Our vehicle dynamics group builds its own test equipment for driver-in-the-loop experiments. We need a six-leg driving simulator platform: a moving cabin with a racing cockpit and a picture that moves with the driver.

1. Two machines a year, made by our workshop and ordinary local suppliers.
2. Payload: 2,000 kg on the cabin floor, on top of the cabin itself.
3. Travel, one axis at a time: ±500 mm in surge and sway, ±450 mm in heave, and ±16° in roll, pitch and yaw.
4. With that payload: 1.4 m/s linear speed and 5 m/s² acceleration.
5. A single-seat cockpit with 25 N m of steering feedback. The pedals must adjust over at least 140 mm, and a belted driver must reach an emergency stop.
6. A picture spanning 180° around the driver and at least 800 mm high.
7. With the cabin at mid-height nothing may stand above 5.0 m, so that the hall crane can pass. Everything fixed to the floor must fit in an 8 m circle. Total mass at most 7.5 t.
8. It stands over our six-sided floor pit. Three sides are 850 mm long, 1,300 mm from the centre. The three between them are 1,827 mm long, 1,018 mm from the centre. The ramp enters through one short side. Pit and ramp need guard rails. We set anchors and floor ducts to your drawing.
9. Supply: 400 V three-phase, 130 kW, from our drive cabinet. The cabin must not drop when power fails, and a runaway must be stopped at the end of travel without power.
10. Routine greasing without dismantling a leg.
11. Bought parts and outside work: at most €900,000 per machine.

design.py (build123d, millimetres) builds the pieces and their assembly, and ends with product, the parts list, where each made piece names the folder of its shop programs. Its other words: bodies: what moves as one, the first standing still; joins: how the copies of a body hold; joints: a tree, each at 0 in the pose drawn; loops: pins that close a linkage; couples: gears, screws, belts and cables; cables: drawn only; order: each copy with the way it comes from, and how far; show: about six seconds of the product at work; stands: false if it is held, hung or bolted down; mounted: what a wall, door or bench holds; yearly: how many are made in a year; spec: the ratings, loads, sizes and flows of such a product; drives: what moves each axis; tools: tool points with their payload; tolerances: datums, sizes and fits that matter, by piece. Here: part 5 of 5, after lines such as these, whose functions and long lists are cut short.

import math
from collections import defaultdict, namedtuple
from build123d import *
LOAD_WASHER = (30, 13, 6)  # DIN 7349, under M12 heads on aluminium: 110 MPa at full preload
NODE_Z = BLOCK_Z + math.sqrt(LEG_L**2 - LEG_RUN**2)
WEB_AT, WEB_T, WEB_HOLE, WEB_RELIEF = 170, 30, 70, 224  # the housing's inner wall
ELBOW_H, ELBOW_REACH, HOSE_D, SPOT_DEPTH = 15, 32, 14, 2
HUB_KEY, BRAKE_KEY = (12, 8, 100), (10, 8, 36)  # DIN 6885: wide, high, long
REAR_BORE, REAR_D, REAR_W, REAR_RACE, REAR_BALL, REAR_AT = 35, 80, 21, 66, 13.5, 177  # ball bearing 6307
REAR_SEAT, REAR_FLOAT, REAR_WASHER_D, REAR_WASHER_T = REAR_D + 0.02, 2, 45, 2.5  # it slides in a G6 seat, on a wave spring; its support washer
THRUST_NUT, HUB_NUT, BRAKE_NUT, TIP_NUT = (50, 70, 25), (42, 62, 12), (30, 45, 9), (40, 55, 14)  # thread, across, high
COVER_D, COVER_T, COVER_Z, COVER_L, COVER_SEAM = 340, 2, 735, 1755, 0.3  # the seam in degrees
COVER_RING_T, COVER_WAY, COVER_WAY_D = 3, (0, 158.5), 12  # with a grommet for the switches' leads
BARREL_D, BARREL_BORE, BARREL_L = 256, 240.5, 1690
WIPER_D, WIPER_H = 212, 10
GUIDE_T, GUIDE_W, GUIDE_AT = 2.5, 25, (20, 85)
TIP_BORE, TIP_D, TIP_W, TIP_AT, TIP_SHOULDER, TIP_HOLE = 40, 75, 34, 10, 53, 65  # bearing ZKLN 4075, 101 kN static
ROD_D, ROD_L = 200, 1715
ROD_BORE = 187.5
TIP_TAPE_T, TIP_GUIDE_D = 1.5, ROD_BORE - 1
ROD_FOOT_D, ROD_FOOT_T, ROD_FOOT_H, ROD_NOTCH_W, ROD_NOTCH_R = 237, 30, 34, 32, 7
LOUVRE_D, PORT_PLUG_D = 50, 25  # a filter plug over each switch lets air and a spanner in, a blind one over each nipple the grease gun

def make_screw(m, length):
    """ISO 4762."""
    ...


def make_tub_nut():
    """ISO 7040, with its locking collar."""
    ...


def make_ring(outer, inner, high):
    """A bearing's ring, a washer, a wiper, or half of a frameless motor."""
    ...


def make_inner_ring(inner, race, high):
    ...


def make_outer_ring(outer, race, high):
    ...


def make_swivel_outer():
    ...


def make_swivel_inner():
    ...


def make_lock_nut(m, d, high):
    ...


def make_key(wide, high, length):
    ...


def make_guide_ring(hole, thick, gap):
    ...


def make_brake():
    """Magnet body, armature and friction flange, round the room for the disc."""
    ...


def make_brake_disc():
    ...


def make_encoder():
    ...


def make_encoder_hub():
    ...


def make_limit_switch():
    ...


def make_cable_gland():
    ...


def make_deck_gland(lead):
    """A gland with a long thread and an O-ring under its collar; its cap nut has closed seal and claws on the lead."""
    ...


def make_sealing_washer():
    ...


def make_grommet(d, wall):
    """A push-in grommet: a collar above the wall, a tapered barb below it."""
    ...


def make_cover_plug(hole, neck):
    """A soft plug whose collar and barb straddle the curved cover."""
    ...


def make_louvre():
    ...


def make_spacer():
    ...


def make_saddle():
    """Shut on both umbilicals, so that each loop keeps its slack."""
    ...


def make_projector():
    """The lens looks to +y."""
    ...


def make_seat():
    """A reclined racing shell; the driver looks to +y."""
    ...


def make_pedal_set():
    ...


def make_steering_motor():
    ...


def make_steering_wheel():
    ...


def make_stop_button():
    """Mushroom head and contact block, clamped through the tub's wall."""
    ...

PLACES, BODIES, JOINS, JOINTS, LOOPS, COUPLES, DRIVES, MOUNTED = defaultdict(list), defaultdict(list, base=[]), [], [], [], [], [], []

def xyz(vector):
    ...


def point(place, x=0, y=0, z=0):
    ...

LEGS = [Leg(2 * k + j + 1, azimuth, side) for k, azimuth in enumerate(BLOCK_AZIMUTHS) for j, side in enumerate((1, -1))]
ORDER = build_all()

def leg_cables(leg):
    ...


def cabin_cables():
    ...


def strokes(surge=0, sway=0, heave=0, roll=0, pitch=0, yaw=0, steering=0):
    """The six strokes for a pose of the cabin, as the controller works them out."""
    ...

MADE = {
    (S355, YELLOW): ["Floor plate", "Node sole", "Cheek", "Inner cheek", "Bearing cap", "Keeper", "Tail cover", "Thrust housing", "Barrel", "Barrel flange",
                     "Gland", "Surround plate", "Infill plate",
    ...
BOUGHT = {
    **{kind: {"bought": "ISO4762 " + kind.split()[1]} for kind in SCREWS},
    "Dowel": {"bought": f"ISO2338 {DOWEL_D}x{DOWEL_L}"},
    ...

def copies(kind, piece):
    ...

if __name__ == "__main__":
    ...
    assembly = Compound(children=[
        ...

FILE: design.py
        *copies("Wave spring", make_ring(REAR_D - 1, WEB_HOLE + 1, REAR_FLOAT)),  # Wave spring
        *copies("Support washer", make_ring(REAR_WASHER_D, REAR_BORE + 0.1, REAR_WASHER_T)),  # Support washer
        *copies("Brake key", make_key(*BRAKE_KEY)),  # Brake key
        *copies("Brake", make_brake()),  # Brake
        *copies("Brake disc", make_brake_disc()),  # Brake disc
        *copies("Brake lock nut", make_lock_nut(*BRAKE_NUT)),  # Brake lock nut
        *copies("Encoder", make_encoder()),  # Encoder
        *copies("Encoder hub", make_encoder_hub()),  # Encoder hub

        *copies("Guide ring", make_guide_ring(BARREL_BORE, GUIDE_T, ROD_NOTCH_W)),  # Guide ring
        *copies("Tip guide ring", make_guide_ring(ROD_BORE, TIP_TAPE_T, 4 * TIP_TAPE_T)),  # Tip guide ring
        *copies("Tip bearing inner", make_inner_ring(TIP_BORE, 58, TIP_W)),  # Tip bearing inner
        *copies("Tip bearing outer", make_outer_ring(TIP_D, 58, TIP_W)),  # Tip bearing outer
        *copies("Tip lock nut", make_lock_nut(*TIP_NUT)),  # Tip lock nut
        *copies("Load washer", make_ring(*LOAD_WASHER)),  # Load washer
        *copies("Grommet", make_grommet(COVER_WAY_D, COVER_RING_T)),  # Grommet
        *copies("Limit switch", make_limit_switch()),  # Limit switch
        *copies("Wiper", make_ring(WIPER_D, ROD_D, WIPER_H)),  # Wiper
        *copies("Louvre", make_louvre()),  # Louvre
        *copies("Port plug", make_cover_plug(PORT_PLUG_D, COVER_T + 0.7)),  # Port plug
        *copies("Cable gland", make_cable_gland()),  # Cable gland
        *copies("Spacer", make_spacer()),  # Spacer
        *copies("Swivel outer", make_swivel_outer()),  # Swivel outer
        *copies("Swivel inner", make_swivel_inner()),  # Swivel inner
        *copies("Cable saddle", make_saddle()),  # Cable saddle
        *copies("Steering motor", make_steering_motor()),  # Steering motor
        *copies("Steering wheel", make_steering_wheel()),  # Steering wheel
        *copies("Stop button", make_stop_button()),  # Stop button
        *copies("Tub nut", make_tub_nut()),  # Tub nut
        *copies("Pedal set", make_pedal_set()),  # Pedal set
        *copies("Seat", make_seat()),  # Seat
        *copies("Projector", make_projector()),  # Projector
        *copies("Sealing washer", make_sealing_washer()),  # Sealing washer
        *copies("Mains gland", make_deck_gland(10)),  # Mains gland
        *copies("Steering gland", make_deck_gland(8)),  # Steering gland
        *copies("Signal gland", make_deck_gland(5)),  # Signal gland
        *copies("Screw M6x14", make_screw(6, 14)),  # Screw M6x14
        *copies("Screw M6x8", make_screw(6, 8)),  # Screw M6x8
        *copies("Screw M5x16", make_screw(5, 16)),  # Screw M5x16
        *copies("Screw M8x25", make_screw(8, 25)),  # Screw M8x25
        *copies("Screw M16x60", make_screw(16, 60)),  # Screw M16x60
        *copies("Screw M8x30", make_screw(8, 30)),  # Screw M8x30
        *copies("Screw M10x45", make_screw(10, 45)),  # Screw M10x45
        *copies("Screw M8x100", make_screw(8, 100)),  # Screw M8x100
        *copies("Screw M4x12", make_screw(4, 12)),  # Screw M4x12
        *copies("Screw M8x35", make_screw(8, 35)),  # Screw M8x35
        *copies("Screw M12x45", make_screw(12, 45)),  # Screw M12x45
        *copies("Screw M12x50", make_screw(12, 50)),  # Screw M12x50
        *copies("Screw M10x130", make_screw(10, 130)),  # Screw M10x130
        *copies("Screw M6x20", make_screw(6, 20)),  # Screw M6x20
        *copies("Screw M10x30", make_screw(10, 30)),  # Screw M10x30
        *copies("Screw M10x35", make_screw(10, 35)),  # Screw M10x35
        *copies("Screw M5x12", make_screw(5, 12)),  # Screw M5x12
        *copies("Screw M3x6", make_screw(3, 6)),  # Screw M3x6
        *copies("Screw M12x25", make_screw(12, 25)),  # Screw M12x25
        *copies("Screw M6x16", make_screw(6, 16)),  # Screw M6x16
        *copies("Screw M10x25", make_screw(10, 25)),  # Screw M10x25
        *copies("Screw M8x20", make_screw(8, 20)),  # Screw M8x20
    ])

product = {
    "name": "Six-leg driving simulator",
    "yearly": 2,
    "pieces": {**{kind: {"folder": kind.lower().replace(" ", "_"), "material": material, "finish": finish} for (material, finish), kinds in MADE.items()
                  for kind in kinds}, **BOUGHT},
    "bodies": dict(BODIES),
    "joins": JOINS,
    # Each sole is reamed with its own node of the welded cabin, and numbered to it
    "tolerances": {"together": [["Node plate", "Node sole"]]},
    "joints": JOINTS,
    "loops": LOOPS,
    "couples": COUPLES,
    # The cabin clears legs and fence at every mix of strokes, even with the buffers shut
    "drives": DRIVES,
    "tools": [{"on": "Deck-1", "at": [0, 0, round(NODE_Z)], "payload_kg": 2000}],
    # Supplies, all from the drive cabinet, through floor ducts to the seven floor boxes:
    #   400 V three-phase, 250 A -> 560 V link -> six drives of 40 A (90 A for 3 s) -> power cable 4 x 10 mm2 -> each leg's stator;
    #   the plugs' 70 A is their lasting rating, and the drives hold the r.m.s. current to 40 A
    #   24 V, 30 A -> a 6 A breaker for each leg, in the cabinet -> signal cable, 1 mm2 -> leg board -> brake (3.5 A) and both limit switches (10 mA each)
    #   each brake hangs between two switches, Q2 from the stop relay and Q1 from the drive; the drive tries each in turn and reads the coil back
    #   each limit switch opens its drive's safe-torque-off input and the stop loop
    #   a 20 kW battery supply backs link and 24 V: after a power cut the drives lower the cabin to its parked height. A dead drive's winding is
    #   shorted and its brake opened by a hold-to-run key, or by the hand release, so that the leg sinks at a creep
    #   5 V, 0.3 A from each drive -> signal cable -> absolute encoder; the winding's thermistor goes back to the drive the same way
    #   earth -> each power cable -> an earth screw of its own in every box
    #   230 V, 16 A breaker with a 30 mA residual current trip -> power umbilical -> cabin box -> three projectors (3 A each, in a chain) and the steering servo (2 A)
    #   hybrid umbilical: three video fibres, which run on in one cable to a projector each, the pedals' 5 V and data,
    #   and the two-channel stop loop from the cockpit's button,
    #   which opens the cabinet's contactors and the drives' safe-torque-off inputs, and drops the brakes; the hall's gate switch lies in the same loop
    #   water with glycol from the cabinet's chiller, 4 l/min a leg -> floor plate -> hose -> stator's jacket: 1.3 kW warms it by 5 K
    "cables": [cable for leg in LEGS for cable in leg_cables(leg)] + cabin_cables(),
    "order": ORDER,
    "show": [{"move": strokes(**pose), "seconds": seconds} for pose, seconds in (
        ({"heave": -500}, 0.8), ({"heave": 450}, 1), ({"surge": 450, "pitch": 5}, 0.9), ({"surge": -450, "pitch": -6}, 0.9),
        ({"sway": 400, "roll": -7, "steering": 110}, 0.8), ({"sway": -400, "roll": 7, "steering": -110}, 0.9), ({"yaw": 16, "steering": 60}, 0.95), ({}, 0.7))],
    "stands": False,
    "mounted": MOUNTED,
    # The mass is an estimate: a cabin of 2 t at most, six legs of 0.5 t, floor blocks, pit surround and rails.
    "spec": {"grams": 6_400_000, "volts": 400, "watts": 130_000,
             "flows": [{"of": "water", "bar": 3, "bore": 3,  # one of the six like cooling jackets
                        **{end: xyz(point(elbow, ELBOW_REACH - 3, 0, ELBOW_H)) for end, elbow in zip(("in", "out"), LEGS[0].elbows)}}]},
}
